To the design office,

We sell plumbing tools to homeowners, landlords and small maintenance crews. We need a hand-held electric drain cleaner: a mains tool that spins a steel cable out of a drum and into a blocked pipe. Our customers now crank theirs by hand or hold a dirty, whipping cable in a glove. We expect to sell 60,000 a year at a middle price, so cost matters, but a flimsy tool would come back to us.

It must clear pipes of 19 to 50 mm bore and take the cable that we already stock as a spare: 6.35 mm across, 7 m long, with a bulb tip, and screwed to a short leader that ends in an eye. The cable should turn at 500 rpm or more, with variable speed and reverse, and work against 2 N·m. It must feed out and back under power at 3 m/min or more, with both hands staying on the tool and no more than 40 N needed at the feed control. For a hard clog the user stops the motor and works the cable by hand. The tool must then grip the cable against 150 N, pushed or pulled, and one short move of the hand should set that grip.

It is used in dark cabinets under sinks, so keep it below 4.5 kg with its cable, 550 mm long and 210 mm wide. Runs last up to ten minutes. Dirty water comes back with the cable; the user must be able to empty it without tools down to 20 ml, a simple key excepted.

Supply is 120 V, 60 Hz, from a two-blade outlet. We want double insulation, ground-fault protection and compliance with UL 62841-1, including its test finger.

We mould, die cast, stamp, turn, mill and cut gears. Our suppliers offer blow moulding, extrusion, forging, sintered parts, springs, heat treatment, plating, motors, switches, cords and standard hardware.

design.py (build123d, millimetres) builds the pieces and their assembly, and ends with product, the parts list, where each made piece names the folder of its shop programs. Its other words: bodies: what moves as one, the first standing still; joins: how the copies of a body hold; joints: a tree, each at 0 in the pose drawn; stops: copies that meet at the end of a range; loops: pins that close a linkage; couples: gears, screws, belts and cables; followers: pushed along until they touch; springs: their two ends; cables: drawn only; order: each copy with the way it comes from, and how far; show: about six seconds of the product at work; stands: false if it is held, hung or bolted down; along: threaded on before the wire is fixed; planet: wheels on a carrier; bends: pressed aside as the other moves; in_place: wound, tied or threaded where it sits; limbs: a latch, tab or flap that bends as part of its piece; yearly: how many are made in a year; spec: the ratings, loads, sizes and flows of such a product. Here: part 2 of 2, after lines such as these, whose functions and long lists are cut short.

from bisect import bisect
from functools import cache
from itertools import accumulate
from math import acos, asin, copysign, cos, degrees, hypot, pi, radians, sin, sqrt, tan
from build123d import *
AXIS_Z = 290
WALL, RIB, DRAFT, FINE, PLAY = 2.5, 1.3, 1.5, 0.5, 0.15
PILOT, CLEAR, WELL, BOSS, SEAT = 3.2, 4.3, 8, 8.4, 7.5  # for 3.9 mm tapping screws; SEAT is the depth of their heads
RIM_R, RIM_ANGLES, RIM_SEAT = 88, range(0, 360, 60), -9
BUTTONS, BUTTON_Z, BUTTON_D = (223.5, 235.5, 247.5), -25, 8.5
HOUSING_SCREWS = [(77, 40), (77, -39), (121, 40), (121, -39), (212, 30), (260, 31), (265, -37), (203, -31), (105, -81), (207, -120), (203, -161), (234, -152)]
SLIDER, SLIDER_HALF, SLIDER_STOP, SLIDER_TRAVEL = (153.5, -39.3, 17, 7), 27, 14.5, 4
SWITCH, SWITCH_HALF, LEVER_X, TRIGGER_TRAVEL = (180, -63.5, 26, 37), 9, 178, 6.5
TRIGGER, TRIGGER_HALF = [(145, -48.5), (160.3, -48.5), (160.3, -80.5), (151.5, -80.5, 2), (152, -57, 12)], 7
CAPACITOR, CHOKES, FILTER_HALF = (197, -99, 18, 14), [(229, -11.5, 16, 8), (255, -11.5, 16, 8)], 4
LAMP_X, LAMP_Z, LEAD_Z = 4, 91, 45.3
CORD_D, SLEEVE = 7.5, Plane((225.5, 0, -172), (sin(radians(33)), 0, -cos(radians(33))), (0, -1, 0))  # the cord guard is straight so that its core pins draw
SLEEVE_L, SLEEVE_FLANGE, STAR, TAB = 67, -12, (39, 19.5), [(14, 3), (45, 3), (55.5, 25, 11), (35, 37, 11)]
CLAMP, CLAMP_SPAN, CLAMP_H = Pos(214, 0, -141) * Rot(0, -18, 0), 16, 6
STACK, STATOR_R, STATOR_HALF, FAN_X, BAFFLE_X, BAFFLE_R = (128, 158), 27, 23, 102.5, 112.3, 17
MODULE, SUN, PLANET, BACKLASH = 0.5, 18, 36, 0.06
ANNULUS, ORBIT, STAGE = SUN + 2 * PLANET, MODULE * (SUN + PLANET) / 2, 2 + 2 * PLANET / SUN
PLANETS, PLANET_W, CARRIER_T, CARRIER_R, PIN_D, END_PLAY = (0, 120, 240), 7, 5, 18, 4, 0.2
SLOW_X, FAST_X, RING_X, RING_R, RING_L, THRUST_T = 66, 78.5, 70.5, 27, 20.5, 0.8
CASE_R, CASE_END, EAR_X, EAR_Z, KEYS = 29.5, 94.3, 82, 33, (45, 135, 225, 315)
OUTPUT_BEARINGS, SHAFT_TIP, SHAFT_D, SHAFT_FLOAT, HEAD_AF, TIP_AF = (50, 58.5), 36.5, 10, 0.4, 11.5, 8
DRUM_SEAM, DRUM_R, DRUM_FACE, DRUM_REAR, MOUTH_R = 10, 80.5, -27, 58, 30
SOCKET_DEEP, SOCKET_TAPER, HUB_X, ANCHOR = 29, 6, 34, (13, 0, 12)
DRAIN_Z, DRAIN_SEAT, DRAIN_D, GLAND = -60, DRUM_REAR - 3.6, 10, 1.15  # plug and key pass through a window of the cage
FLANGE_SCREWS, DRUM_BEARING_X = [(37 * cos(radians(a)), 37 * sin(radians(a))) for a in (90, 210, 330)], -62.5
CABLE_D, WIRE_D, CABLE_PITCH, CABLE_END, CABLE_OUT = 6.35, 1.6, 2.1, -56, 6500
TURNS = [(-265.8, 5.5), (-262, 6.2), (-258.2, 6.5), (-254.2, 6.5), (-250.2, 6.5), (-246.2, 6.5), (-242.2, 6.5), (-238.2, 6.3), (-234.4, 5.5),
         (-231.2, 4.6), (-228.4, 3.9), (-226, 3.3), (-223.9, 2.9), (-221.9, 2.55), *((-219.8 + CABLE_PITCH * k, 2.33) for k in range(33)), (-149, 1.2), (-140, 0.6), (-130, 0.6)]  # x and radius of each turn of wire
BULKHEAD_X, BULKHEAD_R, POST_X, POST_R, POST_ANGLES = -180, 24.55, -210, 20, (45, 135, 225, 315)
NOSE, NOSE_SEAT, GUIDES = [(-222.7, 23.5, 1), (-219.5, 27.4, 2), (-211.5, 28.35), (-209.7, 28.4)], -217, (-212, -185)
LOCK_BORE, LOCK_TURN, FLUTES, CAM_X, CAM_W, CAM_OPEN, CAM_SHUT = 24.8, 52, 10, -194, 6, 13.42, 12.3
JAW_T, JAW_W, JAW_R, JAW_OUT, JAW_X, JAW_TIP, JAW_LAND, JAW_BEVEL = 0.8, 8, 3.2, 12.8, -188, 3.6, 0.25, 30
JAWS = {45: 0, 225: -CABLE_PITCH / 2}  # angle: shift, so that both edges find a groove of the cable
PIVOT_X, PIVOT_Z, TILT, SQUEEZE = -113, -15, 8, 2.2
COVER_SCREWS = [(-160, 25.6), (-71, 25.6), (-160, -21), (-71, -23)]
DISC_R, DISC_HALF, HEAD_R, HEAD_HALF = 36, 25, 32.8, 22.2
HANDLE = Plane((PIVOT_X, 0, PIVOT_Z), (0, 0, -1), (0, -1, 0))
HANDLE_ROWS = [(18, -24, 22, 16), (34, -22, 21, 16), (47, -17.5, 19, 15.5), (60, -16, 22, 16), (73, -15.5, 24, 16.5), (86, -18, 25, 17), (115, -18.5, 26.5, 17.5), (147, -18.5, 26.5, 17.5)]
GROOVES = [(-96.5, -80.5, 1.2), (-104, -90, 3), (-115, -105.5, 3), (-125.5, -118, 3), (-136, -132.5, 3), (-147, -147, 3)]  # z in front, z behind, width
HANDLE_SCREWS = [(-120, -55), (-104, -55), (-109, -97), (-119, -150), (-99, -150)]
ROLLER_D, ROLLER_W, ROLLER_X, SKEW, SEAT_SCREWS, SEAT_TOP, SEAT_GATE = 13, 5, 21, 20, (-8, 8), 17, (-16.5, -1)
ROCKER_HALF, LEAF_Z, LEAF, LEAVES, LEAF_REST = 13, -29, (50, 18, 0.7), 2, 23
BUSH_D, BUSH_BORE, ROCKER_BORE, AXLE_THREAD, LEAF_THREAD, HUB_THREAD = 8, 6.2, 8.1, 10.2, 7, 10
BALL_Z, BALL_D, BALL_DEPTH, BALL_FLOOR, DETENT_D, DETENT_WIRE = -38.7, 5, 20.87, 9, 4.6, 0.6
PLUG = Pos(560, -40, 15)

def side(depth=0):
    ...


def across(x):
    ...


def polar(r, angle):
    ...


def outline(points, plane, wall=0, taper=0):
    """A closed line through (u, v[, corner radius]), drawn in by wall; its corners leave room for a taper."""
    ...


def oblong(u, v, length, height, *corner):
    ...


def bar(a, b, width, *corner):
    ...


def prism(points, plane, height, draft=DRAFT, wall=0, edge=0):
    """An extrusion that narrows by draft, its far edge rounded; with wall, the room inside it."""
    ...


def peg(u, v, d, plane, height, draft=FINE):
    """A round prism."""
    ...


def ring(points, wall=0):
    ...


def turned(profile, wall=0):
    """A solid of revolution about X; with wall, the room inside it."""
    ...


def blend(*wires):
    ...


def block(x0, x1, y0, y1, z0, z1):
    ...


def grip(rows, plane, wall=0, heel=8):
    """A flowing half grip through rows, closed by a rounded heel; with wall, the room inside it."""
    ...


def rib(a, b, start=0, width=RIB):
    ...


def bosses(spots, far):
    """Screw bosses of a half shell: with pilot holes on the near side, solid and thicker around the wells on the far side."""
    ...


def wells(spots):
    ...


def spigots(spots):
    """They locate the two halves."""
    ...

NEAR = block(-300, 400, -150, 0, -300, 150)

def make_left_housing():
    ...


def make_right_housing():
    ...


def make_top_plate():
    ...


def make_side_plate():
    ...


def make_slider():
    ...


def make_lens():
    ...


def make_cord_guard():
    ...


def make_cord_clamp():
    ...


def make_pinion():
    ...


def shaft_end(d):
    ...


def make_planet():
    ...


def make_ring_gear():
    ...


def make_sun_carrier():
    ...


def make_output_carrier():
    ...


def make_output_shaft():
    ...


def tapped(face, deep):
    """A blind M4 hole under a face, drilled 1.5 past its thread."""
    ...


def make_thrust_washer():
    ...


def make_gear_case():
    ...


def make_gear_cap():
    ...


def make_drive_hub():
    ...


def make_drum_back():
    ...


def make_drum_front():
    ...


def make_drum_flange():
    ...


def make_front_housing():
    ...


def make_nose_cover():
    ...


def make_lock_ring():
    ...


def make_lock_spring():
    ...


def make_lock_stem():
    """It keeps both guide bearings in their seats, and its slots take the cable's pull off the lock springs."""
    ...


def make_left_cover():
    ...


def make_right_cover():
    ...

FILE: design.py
@cache
def handle_body(wall):
    head = turned([(-1, HEAD_R - wall), (HEAD_HALF - wall, HEAD_R - wall - 0.5, 3.5 - wall)])
    return Pos(PIVOT_X, 0, PIVOT_Z) * Rot(0, 0, -90) * head + grip(HANDLE_ROWS, HANDLE, wall)

def handle_roof():
    """What is cut off the head: the corners that are left meet the tube at full tilt."""
    return prism([(PIVOT_X - 40, PIVOT_Z + 3.65), (PIVOT_X, PIVOT_Z + 8.3), (PIVOT_X + 40, PIVOT_Z + 3.65), (PIVOT_X + 40, 30), (PIVOT_X - 40, 30)], side(-2), 30, -FINE)


def ball_pocket():
    return peg(PIVOT_X, BALL_Z, BALL_D + 0.1, side(BALL_FLOOR), 15, -FINE)


def handle_half(far):
    with BuildPart() as inside:
        add(bosses(HANDLE_SCREWS, far))
        add([peg(PIVOT_X, PIVOT_Z, BUSH_D + 5, side(ROCKER_HALF + PLAY), 9, -1), peg(PIVOT_X, BALL_Z, 9, side(BALL_FLOOR - 2), 15, -FINE)])
        for k in (-1, 1):
            x = PIVOT_X + k * LEAF_REST
            add(prism(bar((x, LEAF_Z - LEAVES * LEAF[2] + 0.15), (x, -45), 2.4, 1.2), side(), 22, -FINE))  # presses on the leaf springs
        add([rib((-135, z), (-83, z)) for z in (-75, -123)])
    with BuildPart() as handle:
        add(handle_body(0))
        bands = [prism(bar((-141, z0 - (z1 - z0) * 0.27), (-80, z1 + (z1 - z0) * 0.4), width), side(-2), 24, -1) for z0, z1, width in GROOVES]
        add(Compound(bands) - grip(HANDLE_ROWS, HANDLE, 0.7), mode=Mode.SUBTRACT)
        add(handle_body(WALL) - inside.part, mode=Mode.SUBTRACT)
        add(NEAR, mode=Mode.INTERSECT)
        add([handle_roof(), ball_pocket(), peg(PIVOT_X, PIVOT_Z, BUSH_D + 0.2, side(10), 15, -FINE)], mode=Mode.SUBTRACT)
        add(wells(HANDLE_SCREWS), mode=Mode.SUBTRACT) if far else add(spigots(HANDLE_SCREWS))
    return handle.part


def make_left_handle():
    return handle_half(False)


def make_right_handle():
    return handle_half(True).mirror(Plane.XZ)


def roller_place(end, angle):
    """A roller's inner face, from the cable's axis over the pivot. The front trio (end -1) feeds an anticlockwise cable out, the rear one in."""
    place = Rot(angle, 0, 0) * Pos(end * ROLLER_X, 0, (CABLE_D + ROLLER_D) / 2) * Rot(0, 0, end * SKEW) * Rot(0, end * 90, 0) * Pos(0, 0, -ROLLER_W / 2)
    return Pos(0, 0, PIVOT_Z) * Rot(0, end * TILT, 0) * Pos(0, 0, -PIVOT_Z) * place if angle == 180 else place


UPPER, LOWER = [roller_place(end, a) for end in (-1, 1) for a in (60, -60)], [roller_place(end, 180) for end in (-1, 1)]


def roller_arm(place, root):
    """It tapers from the middle of a seat to the shoulder that a roller's inner ring is clamped against."""
    return [blend(root, place * outline(oblong(0, 0, 7.6, 7.6, 2.5), Plane.XY.offset(-0.8))), place * peg(0, 0, 6.4, Plane.XY, -0.8, -35)]


def seat_pocket():
    return prism(oblong(0, 0.5, 8, 5, 1), Plane.XY.offset(SEAT_TOP), -8, 2, edge=0.5)


def seat_casting():
    with BuildPart() as seat:
        for place, angle in zip(UPPER, (60, -60) * 2):
            add(roller_arm(place, Rot(angle, 0, 0) * outline(oblong(-3.6, (CABLE_D + ROLLER_D) / 2, 13.2, 8.2, 2.5), Plane.YZ)))
        keel = [(4, 7), (-4, 7, 1), (-4, 14, 1), (-8, 7), (-11, 8.5), (-6, SEAT_TOP + 1), (4, SEAT_TOP + 1)]
        add([prism(keel, Plane.YZ, k * 13) & block(-20, 20, -20, 20, 0, SEAT_TOP) for k in (-1, 1)])
        add(block(-2, 2, SEAT_GATE[0], -13, SEAT_GATE[1] - 1.2, SEAT_GATE[1] + 1.2))  # pad for the gate
        add(seat_pocket(), mode=Mode.SUBTRACT)
    return seat.part


def make_roller_seat():
    with BuildPart() as seat:
        add(seat_casting())
        add([tapped(Plane(place), AXLE_THREAD) for place in UPPER] + [peg(k, 0, 4, Plane.XY.offset(SEAT_TOP), -12, 0) for k in SEAT_SCREWS], mode=Mode.SUBTRACT)
    return seat.part


def rocker_casting():
    with BuildPart() as rocker:
        for place in LOWER:
            add(roller_arm(place, outline(oblong(3.6, PIVOT_Z + 2.8, 13.2, 8.6, 2.5), Plane.YZ)))
        add([peg(0, PIVOT_Z, BUSH_D + 5, side(-ROCKER_HALF), 2 * ROCKER_HALF, 0), peg(0, 0, 8.6, Plane.XY.offset(LEAF_Z), 13, -1)])
    return rocker.part


def make_rocker():
    with BuildPart() as rocker:
        add(rocker_casting())
        add([peg(0, PIVOT_Z, ROCKER_BORE, side(-15), 30, 0), tapped(Plane.XY.offset(LEAF_Z).reverse(), LEAF_THREAD), *[tapped(Plane(place), AXLE_THREAD) for place in LOWER]], mode=Mode.SUBTRACT)
    return rocker.part


def make_leaf_spring():
    length, width, t = LEAF
    with BuildPart() as leaf:
        with BuildSketch():
            RectangleRounded(length, width, 2)
            Circle(CLEAR / 2, mode=Mode.SUBTRACT)
        extrude(amount=-t)
    return leaf.part


def make_pivot_bush():
    return tube(BUSH_BORE, BUSH_D, 2 * DISC_HALF)  # bolt and nut tighten on it, and leave the handle free


def make_detent_spring():
    return tube(DETENT_D - 2 * DETENT_WIRE, DETENT_D, BALL_DEPTH - BALL_D / 2 - BALL_FLOOR)


# ---------------------------------------------------------------- bought parts

def tube(bore, outside, length):
    with BuildPart() as part:
        with BuildSketch():
            Circle(outside / 2)
            Circle(bore / 2, mode=Mode.SUBTRACT)
        extrude(amount=length)
    return part.part


def races(bore, outside, width):
    split = bore + 0.32 * (outside - bore)
    return tube(bore, split, width), tube(split + 0.1, outside, width)


def make_screw(d, length, head, high, tip=0.5, key=0):
    """A pan head with a cross recess, or with key a socket head."""
    with BuildPart() as screw:
        Cylinder(head / 2, high, align=(Align.CENTER, Align.CENTER, Align.MIN))
        fillet(screw.edges().group_by(Axis.Z)[-1], high * (0.1 if key else 0.55))
        add(Rot(0, 90, 0) * turned([(0, d / 2), (length - tip, d / 2), (length, d / 2 - tip / 2)]))
        with BuildSketch(Plane.XY.offset(high)):
            if key:
                RegularPolygon(key / 2, 6, major_radius=False)
            else:
                Rectangle(d, d / 4)
                Rectangle(d / 4, d)
        extrude(amount=-high * 0.55, mode=Mode.SUBTRACT)
    return screw.part


def make_nut():
    with BuildPart() as nut:
        with BuildSketch():
            RegularPolygon(5, 6, major_radius=False)
        extrude(amount=5.2)
        add(peg(0, 0, 9.4, Plane.XY.offset(5.2), 1.8, 20))
        Hole(3)
    return nut.part


def make_cable():
    """The working end: an open bulb, then even turns."""
    spots = [(x0 + (x1 - x0) * k / 8, *polar(r0 + (r1 - r0) * k / 8, 45 * k + 250)) for (x0, r0), (x1, r1) in zip(TURNS, TURNS[1:]) for k in range(8)]
    ways = [(Vector(b) - Vector(a)) * 0.555 for a, b in zip([spots[0], *spots], [*spots[1:], spots[-1]])]
    path = Wire([Edge.make_spline(spots[k:k + 9], [ways[k], ways[k + 8]], parameters=list(range(9)), scale=False) for k in range(0, len(spots) - 8, 8)])
    with BuildPart() as cable:
        add(Solid.sweep(Face(Wire.make_circle(WIRE_D / 2, Plane(path @ 0, z_dir=path % 0))), path, is_frenet=True))
        add(turned([(TURNS[-3][0] + 1, CABLE_D / 2), (CABLE_END, CABLE_D / 2)]))
    return cable.part


def make_cable_coil():
    x, y, z = ANCHOR
    with BuildSketch() as turns:
        with Locations([(2 + 6.2 * k + 3.1 * (layer % 2), DRUM_R - 6.1 - 5.3 * layer) for layer in range(3) for k in range(6 - layer % 2)]):
            Circle(CABLE_D / 2)
    tail = Edge.make_three_point_arc((x - 1.4, y + 7, z), (x - 1.4, 38, 22), (x - 1.4, 45, 48))
    with BuildPart() as coil:
        revolve(Face(turns.face().outer_wire()), Axis.X)
        add(Solid.sweep(Face(Wire.make_circle(CABLE_D / 2 - 0.2, Plane(tail @ 0, z_dir=tail % 0))), tail))
        add(prism(oblong(y + 3, z, 14, 8, 4), across(x), -1.5, 0) - peg(y, z, 4.2, across(x), -2, 0))
    return coil.part


def make_motor_field():
    x0, x1 = STACK
    with BuildPart() as field:
        add(turned([(x0, STATOR_R), (x1, STATOR_R)]) & block(x0, x1, -STATOR_HALF, STATOR_HALF, -30, 30))
        add(ring([(x0 - 10, 16.5, 2), (x1 + 10, 16.5, 2), (x1 + 10, 22.5, 2), (x0 - 10, 22.5, 2)]) - block(0, 200, -30, 30, -8, 8))  # field coils
        add(block(x1, x1 + 35, -22.5, 22.5, -6, 6) - block(x1, x1 + 30, -17, 17, -9, 9))  # rear bridge
        add(block(x1 + 14, x1 + 35, -5, 5, -24, 24) - block(x1, x1 + 30, -9, 9, -9.3, 9.3))  # brush holders
        add(turned([(x0 - 1, 14.5), (x1 + 1, 14.5), (x1 + 1, 3.05), (x1 + 40, 3.05)]), mode=Mode.SUBTRACT)
    return field.part


def make_motor_armature():
    x0, x1 = STACK
    tip, hub = FAST_X + CARRIER_T + 2 * END_PLAY, CASE_END + 6
    with BuildPart() as armature:
        add(turned([(tip + PLANET_W - END_PLAY, 3), (hub, 3), (hub, 4.9), (FAN_X, 4.9), (FAN_X, 27), (FAN_X + 1.2, 27), (FAN_X + 1.2, 6), (x0 - 8, 6), (x0 - 8, 12, 3), (x0, 12), (x0, 14), (x1, 14),
                    (x1, 12), (x1 + 8, 12, 3), (x1 + 8, 6), (x1 + 12, 6), (x1 + 12, 9.25), (x1 + 28, 9.25), (x1 + 28, 3), (x1 + 35, 3)]))
        add([block(FAN_X + 1, FAN_X + 8, 14, 26.9, -0.5, 0.5).rotate(Axis.X, a) for a in range(0, 360, 15)])  # fan
        extrude(along(tip) * shaft_end(4), amount=8, dir=(1, 0, 0))
    return armature.part

def make_switch_body():
    x, z, length, height = SWITCH
    with BuildPart() as body:
        add(prism(oblong(*SWITCH), side(-SWITCH_HALF), 2 * SWITCH_HALF, 0))
        add([block(x - length / 2, x - 3, -4.1, 4.1, z - 6.1, z + 6.1), peg(LEVER_X, 0, 5.1, Plane.XY.offset(z + height / 2), -6, 0)], mode=Mode.SUBTRACT)
    return body.part

def make_trigger():
    x, z, length, _ = SWITCH
    with BuildPart() as trigger:
        add(prism(TRIGGER, side(-TRIGGER_HALF), 2 * TRIGGER_HALF, 0))
        fillet(trigger.faces().filter_by(Axis.Y).edges(), 1.5)
        add(block(158, x - length / 2 + 3.5, -4, 4, z - 6, z + 6))
    return trigger.part


def make_switch_lever():
    top = Plane.XY.offset(SWITCH[1] + SWITCH[3] / 2 + 0.2)
    with BuildPart() as lever:
        add(prism(bar((SLIDER[0] - 3, 0), (LEVER_X + 3, 0), 6, 3), top, 1.6, 0))
        add([peg(LEVER_X, 0, 5, top, -6.1, 0), peg(SLIDER[0], 0, 3.2, top, 5.5, 0)])
    return lever.part


def make_lamp():
    with BuildPart() as lamp:
        add(turned([(LAMP_X - 5.2, 1.5, 1.4), (LAMP_X - 1, 1.5), (LAMP_X - 1, 1.9), (LAMP_X, 1.9), (LAMP_X, 1.5), (LAMP_X + 12, 1.5)]))
    return lamp.part


def make_insert():
    with BuildPart() as insert:
        Cylinder(DRAIN_D / 2 + 0.5, DRAIN_D, align=(Align.CENTER, Align.CENTER, Align.MAX))
        Hole(DRAIN_D / 2)
    return insert.part


def make_drain_plug():
    with BuildPart() as plug:
        add(turned([(-11, DRAIN_D / 2), (0, DRAIN_D / 2), (0, 8.5), (3.5, 8.5, 0.8)]))
        add(prism([polar(3.5, a) for a in range(0, 360, 60)], across(3.5), -5, 0), mode=Mode.SUBTRACT)
    return plug.part


def make_mains_plug():
    with BuildPart() as plug:
        Box(90, 42, 30)
        fillet(plug.edges(), 6)
        add(turned([(-65, 5), (-44, 8)]))
        add([block(25 - w / 2, 25 + w / 2, y - 0.75, y + 0.75, 14, 31.7) for y, w in ((-6.35, 6.35), (6.35, 7.9))])  # blades to NEMA 1-15P
        add([peg(x, 0, 9, side(20), 2.5, 0) for x in (-15, 0)])  # test and reset
    return plug.part


def along(x, y=0, z=0):
    """Puts a part's z along the cable."""
    return Pos(x, y, z) * Rot(0, 90, 0)


def forward(x, y=0, z=0):
    return Pos(x, y, z) * Rot(0, -90, 0)


def sideways(x, y, z, way=1):
    return Pos(x, y, z) * Rot(-90 * way, 0, 0)


if __name__ == "__main__":
    TOOL = Pos(0, 0, AXIS_Z)
    FEED = TOOL * Pos(PIVOT_X, 0, 0)
    screw, short_screw, rim_screw = make_screw(3.9, 16, 7.4, 3.2, 3), make_screw(3.9, 13, 7.4, 3.2, 3), make_screw(4.2, 19, 8, 3.5, 3.4)
    pan_screw, axle, washer = make_screw(4, 12, 8, 3.1), make_screw(4, 14, 7, 4, key=3), tube(4.3, 9, 0.8)
    roller, output, rotor, large = races(4, ROLLER_D, ROLLER_W), races(SHAFT_D, 22, 6), races(6, 19, 6), races(25, 37, 7)
    planet, dowel, jaw, guide, spring, ball = make_planet(), peg(0, 0, PIN_D, Plane.XY, 12, 0), make_lock_spring(), tube(7, 19, 6), make_detent_spring(), Sphere(BALL_D / 2)
    choke = Rot(0, 90, 0) * Cylinder(FILTER_HALF, CHOKES[0][2])
    stations = [TOOL * along(x) * Pos(polar(ORBIT, a)) for x in (SLOW_X, FAST_X) for a in PLANETS]
    assembly = Compound(children=[
        TOOL * make_left_housing(),  # Left housing-1
        TOOL * make_right_housing(),  # Right housing-1
        *[TOOL * sideways(x, SEAT, z) * screw for x, z in HOUSING_SCREWS],  # Housing screw
        TOOL * make_top_plate(),  # Top plate-1
        TOOL * Pos(BUTTONS[1], 0, BUTTON_Z) * make_side_plate(),  # Side plate-1
        TOOL * Pos(SLIDER[0], 0, SLIDER[1]) * make_slider(),  # Rotation slider-1
        TOOL * make_switch_body(),  # Switch body-1
        TOOL * make_trigger(),  # Trigger-1
        TOOL * make_switch_lever(),  # Switch lever-1
        TOOL * Pos(CAPACITOR[0], 0, CAPACITOR[1]) * Box(CAPACITOR[2], 2 * FILTER_HALF, CAPACITOR[3]),  # Capacitor-1
        *[TOOL * Pos(x, 0, z) * choke for x, z, *_ in CHOKES],  # Choke
        TOOL * Pos(0, 0, LAMP_Z) * make_lens(),  # Lens-1
        TOOL * Pos(0, 0, LAMP_Z) * make_lamp(),  # Work lamp-1
        TOOL * SLEEVE.location * make_cord_guard(),  # Cord guard-1
        TOOL * CLAMP * sideways(0, 0, 0) * make_cord_clamp(),  # Cord clamp-1
        *[TOOL * CLAMP * sideways(k * CLAMP_SPAN / 2, CLAMP_H, 0) * screw for k in (-1, 1)],  # Clamp screw
        PLUG * make_mains_plug(),  # Mains plug-1
        TOOL * make_motor_field(),  # Motor field-1
        TOOL * make_motor_armature(),  # Motor armature-1
        TOOL * along(CASE_END) * rotor[0],  # Motor bearing inner-1
        TOOL * along(CASE_END) * rotor[1],  # Motor bearing outer-1
        TOOL * along(FAST_X + CARRIER_T + END_PLAY) * make_pinion(),  # Pinion-1
        TOOL * make_gear_case(),  # Gear case-1
        TOOL * make_gear_cap(),  # Gear cap-1
        *[TOOL * along(CASE_END + WALL, 0, k * EAR_Z) * short_screw for k in (-1, 1)],  # Gearbox screw
        TOOL * along(RING_X) * make_ring_gear(),  # Ring gear-1
        TOOL * along(RING_X + RING_L) * make_thrust_washer(),  # Thrust washer-1
        TOOL * along(FAST_X) * make_sun_carrier(),  # Sun carrier-1
        TOOL * along(SLOW_X) * make_output_carrier(),  # Output carrier-1
        *[place * dowel for place in stations],  # Planet pin
        *[place * Pos(0, 0, CARRIER_T + END_PLAY) * planet for place in stations],  # Planet
        TOOL * along(0) * make_output_shaft(),  # Output shaft-1
        *[TOOL * along(x) * output[0] for x in OUTPUT_BEARINGS],  # Output bearing inner
        *[TOOL * along(x) * output[1] for x in OUTPUT_BEARINGS],  # Output bearing outer
        TOOL * make_drive_hub(),  # Drive hub-1
        TOOL * forward(HUB_X) * washer,  # Hub washer-1
        TOOL * forward(HUB_X - 0.8) * pan_screw,  # Hub screw-1
        TOOL * make_drum_back(),  # Drum back-1
        TOOL * make_drum_front(),  # Drum front-1
        TOOL * make_drum_flange(),  # Drum flange-1
        *[TOOL * forward(DRUM_FACE - WALL, y, z) * short_screw for y, z in FLANGE_SCREWS],  # Flange screw
        TOOL * along(DRUM_BEARING_X) * large[0],  # Drum bearing inner-1
        TOOL * along(DRUM_BEARING_X) * large[1],  # Drum bearing outer-1
        TOOL * along(DRAIN_SEAT - GLAND, 0, DRAIN_Z) * make_insert(),  # Drain insert-1
        TOOL * Pos(DRAIN_SEAT, 0, DRAIN_Z) * make_drain_plug(),  # Drain plug-1
        TOOL * along(DRAIN_SEAT - GLAND / 2, 0, DRAIN_Z) * Torus(6.75, 0.75),  # Drain seal-1
        TOOL * make_cable_coil(),  # Cable coil-1
        TOOL * forward(ANCHOR[0] - 1.5, *ANCHOR[1:]) * short_screw,  # Anchor screw-1
        TOOL * make_cable(),  # Cable-1
        TOOL * make_front_housing(),  # Front housing-1
        *[TOOL * forward(RIM_SEAT, *polar(RIM_R, a)) * rim_screw for a in RIM_ANGLES],  # Rim screw
        *[TOOL * along(x) * guide for x in GUIDES],  # Guide bearing
        TOOL * make_lock_ring(),  # Lock ring-1
        *[TOOL * Rot(a, 0, 0) * Pos(shift, 0, 0) * jaw for a, shift in JAWS.items()],  # Lock spring
        TOOL * Rot(min(JAWS), 0, 0) * make_lock_stem(),  # Lock stem-1
        TOOL * make_nose_cover(),  # Nose cover-1
        *[TOOL * forward(NOSE_SEAT, *polar(POST_R, a)) * screw for a in POST_ANGLES],  # Nose screw
        FEED * make_roller_seat(),  # Roller seat-1
        *[FEED * Pos(k, 0, SEAT_TOP + WALL) * washer for k in SEAT_SCREWS],  # Seat washer
        *[FEED * Pos(k, 0, SEAT_TOP + WALL + 0.8) * pan_screw for k in SEAT_SCREWS],  # Seat screw
        FEED * make_rocker(),  # Rocker-1
        *[FEED * place * roller[0] for place in UPPER + LOWER],  # Roller inner
        *[FEED * place * roller[1] for place in UPPER + LOWER],  # Roller outer
        *[FEED * place * Pos(0, 0, ROLLER_W) * axle for place in UPPER + LOWER],  # Roller screw
        *[FEED * Pos(0, 0, LEAF_Z - k * LEAF[2]) * make_leaf_spring() for k in range(LEAVES)],  # Leaf spring
        FEED * Pos(0, 0, LEAF_Z - LEAVES * LEAF[2]) * Rot(180, 0, 0) * washer,  # Leaf washer-1
        FEED * Pos(0, 0, LEAF_Z - LEAVES * LEAF[2] - 0.8) * Rot(180, 0, 0) * make_screw(4, 8, 8, 3.1),  # Leaf screw-1
        TOOL * make_left_handle(),  # Left handle-1
        TOOL * make_right_handle(),  # Right handle-1
        *[TOOL * sideways(x, SEAT, z) * screw for x, z in HANDLE_SCREWS],  # Handle screw
        *[FEED * sideways(0, k * BALL_FLOOR, BALL_Z, k) * spring for k in (-1, 1)],  # Detent spring
        *[FEED * Pos(0, k * BALL_DEPTH, BALL_Z) * ball for k in (-1, 1)],  # Detent ball
        TOOL * make_left_cover(),  # Left cover-1
        TOOL * make_right_cover(),  # Right cover-1
        *[TOOL * sideways(x, SEAT, z) * screw for x, z in COVER_SCREWS],  # Cover screw
        FEED * sideways(0, -DISC_HALF, PIVOT_Z) * make_pivot_bush(),  # Pivot bush-1
        FEED * sideways(0, -DISC_HALF, PIVOT_Z, -1) * tube(6.4, 12, 1.6),  # Pivot washer-1
        FEED * sideways(0, -DISC_HALF - 1.6, PIVOT_Z, -1) * make_screw(6, 60, 10, 6, key=5),  # Pivot bolt-1
        FEED * sideways(0, DISC_HALF, PIVOT_Z) * make_nut(),  # Pivot nut-1
    ])


def at(x, y=0, z=0):
    return [x, y, z + AXIS_Z]


def copies(name, *numbers):
    return [f"{name}-{k}" for k in numbers]


def every(name, count):
    return copies(name, *range(1, count + 1))


def made(name, material, finish, **more):
    return {name: {"folder": name.lower().replace(" ", "_"), "material": material, "finish": finish, **more}}


def unit(name, material, finish, grams, **more):
    return {"bought": name, "material": material, "finish": finish, "grams": grams, **more}


def put(way, travel, *names):
    return {"put": list(names), "from": list(way), "travel": travel}


def hinge(name, on, point, axis, **more):
    return {"name": name, "type": "hinge", "on": on, "moves": name, "at": point, "axis": list(axis), **more}


def slide(name, on, point, axis, travel, **more):
    return {**hinge(name, on, point, axis, range=travel, **more), "type": "slide"}


def lead(colour, *points, d=2):
    """A wire inside the housing."""
    ways = [list((Vector(b) - Vector(a)).normalized()) for a, b in zip([points[0], *points], [*points[1:], points[-1]])]
    return {"d": d, "finish": f"{colour} plastic", "through": [["frame", at(*point), way] for point, way in zip(points, ways)]}


def spun(turns):
    """Motor and upper rollers after so many turns of the cable."""
    return {"motor": STAGE ** 2 * 360 * turns, **{f"roller {k}": (1 if k < 3 else -1) * 360 * turns * CABLE_D / ROLLER_D for k in range(1, 5)}}


def roller_steps(*numbers):
    ways = {k: Plane((UPPER + LOWER)[k - 1]).z_dir for k in numbers}
    return [step for k in numbers for step in (put(ways[k], 10, f"Roller inner-{k}", f"Roller outer-{k}"), put(ways[k], 20, f"Roller screw-{k}"))]


FRONT, REAR, LEFT, RIGHT, UP, DOWN = (-1, 0, 0), (1, 0, 0), (0, -1, 0), (0, 1, 0), (0, 0, 1), (0, 0, -1)
NYLON, GREY, DARK, BLACK = "PA6-GF30", "#7c7c7c plastic", "#3c3c3c plastic", "#222222 plastic"
MOTOR = "universal motor 120 V, 276 W, 20000 rpm, 54 x 30 stator, with fan and thermal cut-out"
TRIGGER_SWITCH = "power tool trigger switch, 2 poles, 6 A 125 V, with speed control and reversing lever"
DRAIN_CABLE = "drain cable 6.35 mm x 7 m, with bulb auger, flush screw coupling and leader with eye"
CORD_END = CLAMP.position + Vector(-3, 0, 10)
FEED_A_TURN = pi * CABLE_D * tan(radians(SKEW))
LEVER_TURN = degrees(asin(SLIDER_TRAVEL / (LEVER_X - SLIDER[0])))

product = {
    "name": "Electric drain cleaner",
    "yearly": 60000,
    "stands": False,
    "pieces": {
        **made("Left housing", NYLON + " V0", GREY), **made("Right housing", NYLON + " V0", GREY), **made("Front housing", NYLON, GREY),
        **made("Top plate", "ABS V0", DARK), **made("Side plate", "ABS V0", DARK), **made("Rotation slider", "acetal (POM)", BLACK),
        **made("Lens", "PC", "clear"), **made("Cord guard", "TPE", BLACK), **made("Cord clamp", "PA6 V0", BLACK),
        **made("Gear case", NYLON, BLACK), **made("Gear cap", NYLON, BLACK), **made("Thrust washer", "spring steel", "blackened steel"),
        **made("Pinion", "case-hardening steel 16MnCr5", "steel"), **made("Planet", "sintered steel", "steel"), **made("Ring gear", "sintered steel", "steel"),
        **made("Sun carrier", "sintered steel", "steel"), **made("Output carrier", "sintered steel", "steel"), **made("Output shaft", "bolt steel 23MnB4", "blackened steel"),
        **made("Drive hub", NYLON, BLACK), **made("Drum flange", NYLON, BLACK), **made("Drum front", "HDPE", DARK), **made("Drum back", "HDPE", DARK),
        **made("Nose cover", NYLON, "#707070 plastic"), **made("Lock ring", NYLON, DARK), **made("Lock stem", NYLON, BLACK),
        **made("Lock spring", "stainless spring steel 301", "stainless steel", flexible=True),
        **made("Left cover", NYLON, DARK), **made("Right cover", NYLON, DARK), **made("Left handle", NYLON, DARK), **made("Right handle", NYLON, DARK),
        **made("Roller seat", "zinc", "zinc"), **made("Rocker", "zinc", "zinc"), **made("Pivot bush", "stainless steel 304", "stainless steel"),
        **made("Leaf spring", "stainless spring steel 301", "stainless steel", flexible=True), **made("Detent spring", "stainless steel 304", "stainless steel"),
        "Motor field": unit(MOTOR, "silicon steel", "grey steel", 330), "Motor armature": unit(MOTOR, "steel", "grey steel", 230),
        "Switch body": unit(TRIGGER_SWITCH, "PA6", BLACK, 24), "Trigger": unit(TRIGGER_SWITCH, "PA6", BLACK, 5), "Switch lever": unit(TRIGGER_SWITCH, "PA6", BLACK, 1),
        "Cable": unit(DRAIN_CABLE, "spring steel", "steel", 40), "Cable coil": unit(DRAIN_CABLE, "spring steel", "steel", 1050),
        "Planet pin": unit("hardened dowel pin 4 m6 x 12, steel, ISO 8734", "hardened steel, 60 HRC", "ground steel", 1.18),
        "Capacitor": unit("suppression capacitor X2 0.22 uF 275 V", "PP", "yellow plastic", 3), "Choke": unit("suppression choke 10 uH 3 A", "ferrite", "copper", 3),
        "Work lamp": unit("white LED work lamp 3 mm, 120 V 0.5 W, 7 lm, with rectifier and driver in its leads", "epoxy", "clear", 1),
        "Mains plug": unit("GFCI mains plug NEMA 1-15P, 120 V 10 A, 5 mA trip, with cord SJT 18/2", "PVC", BLACK, 250),
        "Drain plug": unit("nylon screw plug M10 x 1.5", "PA6", BLACK, 2, threads=[{"male": True, "d": DRAIN_D, "pitch": 1.5, "from": [0, 0, 0], "to": [-11, 0, 0]}]),
        **{name: {"bought": size, "finish": "blackened steel"} for name, size in {"Rim screw": "TAPPING 4.2x19", "Nose screw": "TAPPING 3.9x16", "Pivot bolt": "ISO4762 M6x60"}.items()},
        **{name: {"bought": size, "finish": "stainless steel"} for name, size in {
            "Anchor screw": "TAPPING 3.9x13", "Roller screw": "ISO4762 M4x14", "Roller inner": "BEARING 624", "Roller outer": "BEARING 624", "Guide bearing": "BEARING 607"}.items()},
        **{name: {"bought": size} for size, names in {
            "TAPPING 3.9x16": ["Housing screw", "Clamp screw", "Handle screw", "Cover screw"], "TAPPING 3.9x13": ["Gearbox screw", "Flange screw"],
            "ISO7045 M4x8": ["Leaf screw"], "ISO7045 M4x12": ["Hub screw", "Seat screw"],
            "ISO7089 M4": ["Hub washer", "Leaf washer", "Seat washer"], "ISO7089 M6": ["Pivot washer"], "ISO7040 M6": ["Pivot nut"],
            "INSERT M10x10": ["Drain insert"], "BALL 5": ["Detent ball"], "ORING 12x1.5": ["Drain seal"],
            "BEARING 626": ["Motor bearing inner", "Motor bearing outer"],
            "BEARING 6900": ["Output bearing inner", "Output bearing outer"], "BEARING 6805": ["Drum bearing inner", "Drum bearing outer"]}.items() for name in names},
    },
    "bodies": {
        "frame": ["Left housing-1"],
        "motor": ["Motor armature-1", "Motor bearing inner-1", "Pinion-1"],
        "carrier": ["Sun carrier-1", *copies("Planet pin", 4, 5, 6)],
        "drum": ["Output carrier-1", *copies("Planet pin", 1, 2, 3), "Output shaft-1", *every("Output bearing inner", 2), "Drive hub-1", "Hub washer-1", "Hub screw-1", "Drum back-1",
                 "Drum front-1", "Drum flange-1", *every("Flange screw", 3), "Drum bearing inner-1", "Drain insert-1", "Drain plug-1", "Drain seal-1", "Cable coil-1", "Anchor screw-1"],
        **{f"planet {k}": [f"Planet-{k}"] for k in range(1, 7)},
        "cable": ["Cable-1"], "trigger": ["Trigger-1"], "direction": ["Rotation slider-1"], "reversing lever": ["Switch lever-1"], "lock": ["Lock ring-1"],
        "feed": ["Rocker-1", *copies("Roller inner", 5, 6), *copies("Roller screw", 5, 6), *every("Leaf spring", LEAVES), "Leaf washer-1", "Leaf screw-1"],
        "squeeze": ["Left handle-1", "Right handle-1", *every("Handle screw", 5), *every("Detent spring", 2)],
        **{f"ball {k}": [f"Detent ball-{k}"] for k in (1, 2)},
        **{f"roller {k}": [f"Roller outer-{k}"] for k in range(1, 7)},
    },
    "joins": [
        ["Drum front-1", "Drum back-1", "weld"], ["Cord guard-1", "Left housing-1", "clamp"], ["Motor bearing inner-1", "Motor armature-1", "press"],
        ["Cable coil-1", "Drum back-1", "linked"],  # its turns spring out against the wall, and its eye lies under the anchor screw
        ["Drain insert-1", "Drum back-1", "press"],  # it is knurled and melted in
        ["Pinion-1", "Motor armature-1", "glue"],  # retaining compound; the flat carries the torque
        # Thread locker, on the screws that turn or shake
        ["Hub screw-1", "Output shaft-1", "glue"], ["Leaf screw-1", "Rocker-1", "glue"], *[[screw, "Roller seat-1", "glue"] for screw in every("Seat screw", 2)],
        *[[f"Roller screw-{k}", "Roller seat-1" if k < 5 else "Rocker-1", "glue"] for k in range(1, 7)],
        *[[f"Planet pin-{k}", "Output carrier-1" if k < 4 else "Sun carrier-1", "press"] for k in range(1, 7)],
        # The moulded bearing seats are push fits that may come out 0.1 tight or loose; what holds each bearing is a shoulder at either end
        *[[bearing, "Gear case-1", "press"] for bearing in every("Output bearing outer", 2)], ["Drum bearing inner-1", "Drum flange-1", "press"], ["Drum bearing outer-1", "Front housing-1", "press"],
        ["Guide bearing-1", "Nose cover-1", "press"], ["Guide bearing-2", "Front housing-1", "press"],
    ],
    "joints": [
        hinge("motor", "frame", at(CASE_END + 3), REAR), hinge("carrier", "frame", at(FAST_X), REAR), hinge("drum", "frame", at(OUTPUT_BEARINGS[1]), REAR),
        *[hinge(f"planet {3 * k + n + 1}", on, at(x + CARRIER_T + PLANET_W / 2, *polar(ORBIT, a - 90)), REAR) for k, (on, x) in enumerate((("drum", SLOW_X), ("carrier", FAST_X))) for n, a in enumerate(PLANETS)],
        slide("cable", "drum", at(DRUM_BEARING_X), FRONT, [0, CABLE_OUT], comes_out=True),  # it uncoils from the drum, which twists it, until its anchored leader stops it
        slide("direction", "frame", at(SLIDER[0], 0, SLIDER[1]), RIGHT, [-SLIDER_TRAVEL, SLIDER_TRAVEL]),
        hinge("reversing lever", "frame", at(LEVER_X, 0, SWITCH[1] + SWITCH[3] / 2), UP, range=[-LEVER_TURN, LEVER_TURN], holds_by=["Switch lever-1", "Switch body-1"]),
        slide("trigger", "frame", at(SWITCH[0] - SWITCH[2] / 2, 0, SWITCH[1]), REAR, [0, TRIGGER_TRAVEL], after={"direction": -SLIDER_TRAVEL}),  # either end of the slider frees it, and the switch's own spring returns it
        hinge("lock", "frame", at(CAM_X), REAR, range=[0, LOCK_TURN], holds_by=["Lock spring-1", "Lock ring-1"]),
        hinge("feed", "frame", at(PIVOT_X, 0, PIVOT_Z), RIGHT, range=[-TILT, TILT], holds_by=["Detent ball-1", "Left cover-1"]),  # the balls hold neutral only, and the hand holds either tilt
        hinge("squeeze", "feed", at(PIVOT_X, 0, PIVOT_Z), RIGHT, range=[-SQUEEZE, SQUEEZE], holds_by=["Leaf spring-2", "Left handle-1"]),  # past full tilt the leaves bend until the handle meets the tube
        *[slide(f"ball {n}", "squeeze", at(PIVOT_X, k * BALL_DEPTH, BALL_Z), (0, -k, 0), [0, 1]) for n, k in ((1, -1), (2, 1))],
        *[hinge(f"roller {k}", "frame" if k < 5 else "feed", at(*(Pos(PIVOT_X, 0, 0) * place).position), Plane(place).z_dir) for k, place in enumerate(UPPER + LOWER, 1)],
    ],

    "limbs": [{"name": f"jaw {k}", "of": f"Lock spring-{k}", "box": [[POST_X + JAW_R, 0, -JAW_W], [JAW_X + 1, JAW_OUT + 1, JAW_W]], "at": at(POST_X + shift + JAW_R, *polar(JAW_OUT - JAW_T / 2, a)),
               "axis": [0, *polar(1, a - 90)], "range": [0, 5.5]} for k, (a, shift) in enumerate(JAWS.items(), 1)],  # once the edge is on the cable, the arm bows instead of turning further
    "loops": [{"between": ["direction", "reversing lever"], "type": "slot", "at": at(SLIDER[0], 0, SLIDER[1]), "axis": UP, "along": REAR}],

    "couples": [  # a closed trio of skewed rollers also screws the cable along, FEED_A_TURN a turn
        {"follows": "carrier", "drive": "motor", "ratio": 1 / STAGE, "between": ["Planet-4", "Pinion-1"], "planet": True},
        {"follows": "drum", "drive": "carrier", "ratio": 1 / STAGE, "between": ["Planet-1", "Sun carrier-1"], "planet": True},
        *[{"follows": f"planet {k}", "drive": "drum" if k < 4 else "carrier", "ratio": -ANNULUS / PLANET, "between": [f"Planet-{k}", "Ring gear-1"], "planet": True} for k in range(1, 7)],
    ],
    "followers": [*[{"joint": f"ball {k}", "between": [f"Detent ball-{k}", cover], "toward": -1} for k, cover in ((1, "Left cover-1"), (2, "Right cover-1"))],
                  *[{"joint": f"jaw {k}", "between": [f"jaw {k}", "Lock ring-1"], "toward": -1} for k in (1, 2)]],
    "stops": [
        {"joint": "feed", "at": TILT, "between": ["Roller outer-5", "Cable-1"]}, {"joint": "feed", "at": -TILT, "between": ["Roller outer-6", "Cable-1"]},
        *[{"joint": "lock", "at": turn, "between": ["Lock ring-1", "Front housing-1"]} for turn in (0, LOCK_TURN)],
        {"joint": "direction", "at": -SLIDER_TRAVEL, "between": ["Rotation slider-1", "Left housing-1"]}, {"joint": "direction", "at": SLIDER_TRAVEL, "between": ["Rotation slider-1", "Right housing-1"]},
    ],
    "bends": [[leaf, half] for leaf in every("Leaf spring", LEAVES) for half in ("Left handle-1", "Right handle-1")],
    "springs": [{"copy": f"Detent spring-{n}", "from": ["squeeze", at(PIVOT_X, k * BALL_FLOOR, BALL_Z)], "to": [f"ball {n}", at(PIVOT_X, k * (BALL_DEPTH - BALL_D / 2), BALL_Z)]} for n, k in ((1, -1), (2, 1))],
    "cables": [
        {"d": CABLE_D, "finish": "steel", "through": [  # the drain cable's sweep from the flange to the stored turns
            ["cable", at(CABLE_END), REAR], ["drum", at(CABLE_END + 6), REAR], ["drum", at(-24, -3, -16), [0.6, -0.25, -0.75]], ["drum", at(-4, -30, -42), [0.3, -0.9, -0.3]],
            ["drum", at(2, -60, -15), [0, -0.4, 0.92]]]},
        {"d": CORD_D, "finish": "black rubber", "through": [
            ["frame", at(*CORD_END), [0.3, 0, -0.95]], *[["frame", at(*SLEEVE.from_local_coords((s, 0))), list(SLEEVE.x_dir)] for s in (SLEEVE_FLANGE, SLEEVE_L)],
            ["frame", at(285, 0, -241.5), [0.92, 0, -0.4]], ["frame", at(354, 0, -269), [0.93, 0, -0.35]], ["frame", list((PLUG * Pos(-65, 0, 0)).position), REAR]]},
        *[lead(colour, tuple(CORD_END), (216, y, -118), (210, y, -88), (193, y, -78)) for colour, y in (("black", -2), ("white", 2))],
        *[lead("grey", (x, 0, -92), (x - 8, 0, -82), d=1) for x in (191, 197)],
        *[lead("red", (193, y, -50), (196.5, y, -45), (195.5, y, -33), (184, 2.8 * y, -26), (168, 2.5 * y, -18)) for y in (-3, 3)],
        lead("blue", (193, 0, -56), (208, 0, -44), (214, 0, -18), (221, 0, -11.5)), lead("blue", (237, 0, -11.5), (240, 0, -2), (200, 0, -8), (193, 0, -16)),
        lead("blue", (193, 0, -60), (208, 2, -47), (211, 2, -39), (217, 0, -31), (256, 0, -29), (268, 0, -20), (263, 0, -11.5)), lead("blue", (247, 0, -11.5), (243, 0, 4), (205, 0, 14), (193, 0, 16)),
        *[lead("black", (LAMP_X + 12, y, LAMP_Z), (28, y, 87.8), (42, y, 86.3), (54, y, 83), (64, y, 74), (68.5, y, 61), (70.3, y, 49), (72.2, y, LEAD_Z), (77, y, LEAD_Z),
               (84, y, LEAD_Z), (114, y, LEAD_Z), (123, y, LEAD_Z), (131, y, 38), (138, y, 32.6), (146, y, 32.6), (190, y, 32.6), (198, 4 * y, 24), (198, 6 * y, -14), (195.3, 6 * y, -31), (196, 6 * y, -44), (193, 6 * y, -48), d=1.2)
          for y in (-1, 1)],
    ],
    "order": [
        {"group": "output", "steps": [{"put": ["Output carrier-1"]}, put(REAR, 15, *copies("Planet pin", 1, 2, 3)), put(FRONT, 10, "Output shaft-1")]},
        {"group": "first stage", "steps": [{"put": ["Sun carrier-1"]}, put(REAR, 15, *copies("Planet pin", 4, 5, 6))]},
        {"group": "motor", "steps": [{"put": ["Motor field-1", "Motor armature-1"]}, put(FRONT, 20, "Motor bearing inner-1", "Motor bearing outer-1"), put(FRONT, 12, "Pinion-1")]},
        {"group": "drive", "steps": [
            {"put": ["Gear case-1"]}, put(FRONT, 10, "Output bearing inner-1", "Output bearing outer-1"), put(REAR, 40, "Output bearing inner-2", "Output bearing outer-2"),
            put(REAR, 60, "@output"), put(REAR, 30, "Ring gear-1"), put(REAR, 30, *copies("Planet", 1, 2, 3)), put(REAR, 30, "@first stage"), put(REAR, 20, *copies("Planet", 4, 5, 6)),
            put(REAR, 10, "Thrust washer-1"), put(REAR, 10, "Gear cap-1"), put(REAR, 20, *every("Gearbox screw", 2)), put(REAR, 25, "@motor"),
            put(FRONT, 30, "Drive hub-1"), put(FRONT, 5, "Hub washer-1"), put(FRONT, 15, "Hub screw-1")]},
        {"group": "lamp", "steps": [{"put": ["Lens-1"]}, put(REAR, 10, "Work lamp-1")]},
        {"group": "drum", "steps": [
            {"put": ["Drum back-1"]}, put(REAR, 18, "Drain insert-1"), put(REAR, 8, "Drain seal-1"), put(REAR, 18, "Drain plug-1"), put(FRONT, 10, "Drum front-1"), {"put": ["Cable coil-1"], "in_place": "wound"},  # only the leader goes in now
            put(FRONT, 55, "Anchor screw-1"), put(FRONT, 10, "Drum flange-1"), put(FRONT, 50, *every("Flange screw", 3))]},
        {"group": "seat", "steps": [{"put": ["Roller seat-1"]}, *roller_steps(1, 2, 3, 4)]},
        {"group": "jaws", "steps": [{"put": ["Lock stem-1"]}, *[put((0, *polar(1, a)), 10, f"Lock spring-{k}") for k, a in enumerate(JAWS, 1)]]},
        {"group": "nose", "steps": [{"put": ["Nose cover-1"]}, put(REAR, 10, "Guide bearing-1")]},
        {"group": "rocker", "steps": [{"put": ["Rocker-1"]}, *roller_steps(5, 6), put(DOWN, 5, "Leaf spring-1"), put(DOWN, 5, "Leaf spring-2"), put(DOWN, 5, "Leaf washer-1"), put(DOWN, 12, "Leaf screw-1")]},
        {"group": "handle", "steps": [
            {"put": ["Left handle-1"]}, put(RIGHT, 30, "@rocker"), put(RIGHT, 30, "Right handle-1"), put(RIGHT, 30, *every("Handle screw", 5)),
            put(LEFT, 20, "Detent spring-1"), put(RIGHT, 20, "Detent spring-2"), put(LEFT, 10, "Detent ball-1"), put(RIGHT, 10, "Detent ball-2")]},
        {"group": "front", "steps": [
            {"put": ["Front housing-1"]}, put(REAR, 70, "Drum bearing inner-1", "Drum bearing outer-1"), put(FRONT, 35, "Guide bearing-2"), put(DOWN, 50, "@seat"), put(UP, 5, *every("Seat washer", 2)), put(UP, 15, *every("Seat screw", 2)),
            put(FRONT, 40, "Lock ring-1"), put(FRONT, 35, "@jaws"), put(FRONT, 15, "@nose"), put(FRONT, 25, *every("Nose screw", 4)),
            put(LEFT, 40, "Left cover-1"), put(RIGHT, 70, "@handle"), put(RIGHT, 40, "Right cover-1"), put(RIGHT, 40, *every("Cover screw", 4)),
            put(LEFT, 60, "Pivot bush-1"), put(RIGHT, 12, "Pivot nut-1"), put(LEFT, 10, "Pivot washer-1"), put(LEFT, 65, "Pivot bolt-1")]},
        {"put": ["Left housing-1"]}, put(RIGHT, 50, "@drive"), put(RIGHT, 20, "@lamp"), put(RIGHT, 30, "Top plate-1", "Side plate-1", "Capacitor-1", *every("Choke", 2), "Cord guard-1"),
        {"group": "switch", "steps": [{"put": ["Switch body-1", "Trigger-1", "Switch lever-1"]}, put(UP, 10, "Rotation slider-1")]}, put(RIGHT, 35, "@switch"),
        put(UP, 40, "Mains plug-1"), put(RIGHT, 10, "Cord clamp-1"), put(RIGHT, 20, *every("Clamp screw", 2)), put(RIGHT, 50, "Right housing-1"), put(RIGHT, 40, *every("Housing screw", 12)),
        put(FRONT, 70, "@drum"), put(FRONT, 70, "@front"), put(FRONT, 30, *every("Rim screw", 6)), put(FRONT, 180, "Cable-1"),  # the leader is led out through flange and nose, and the cable is coupled to it and wound in
    ],
    "show": [
        {"move": {"direction": -SLIDER_TRAVEL}, "seconds": 0.4}, {"move": {"trigger": TRIGGER_TRAVEL}, "light": True, "seconds": 0.4},
        {"move": {**spun(1), "feed": TILT}, "seconds": 0.8, "steady": True},
        {"move": {**spun(5), "squeeze": SQUEEZE, "cable": 4 * FEED_A_TURN}, "seconds": 1.6, "steady": True},
        {"move": {**spun(6), "squeeze": 0, "feed": -TILT}, "seconds": 0.6, "steady": True},
        {"move": {**spun(10), "squeeze": -SQUEEZE, "cable": 0}, "seconds": 1.6, "steady": True},
        {"move": {"trigger": 0, "squeeze": 0, "feed": 0}, "light": False, "seconds": 0.4}, {"move": {"lock": LOCK_TURN}, "seconds": 0.6},
    ],
    "spec": {"volts": 120, "watts": 276, "size": [None, 190, None], "grams": 3800, "loads": [{"joint": "drum", "newton_metres": 2.6}, {"joint": "squeeze", "newtons": 40}]},
}
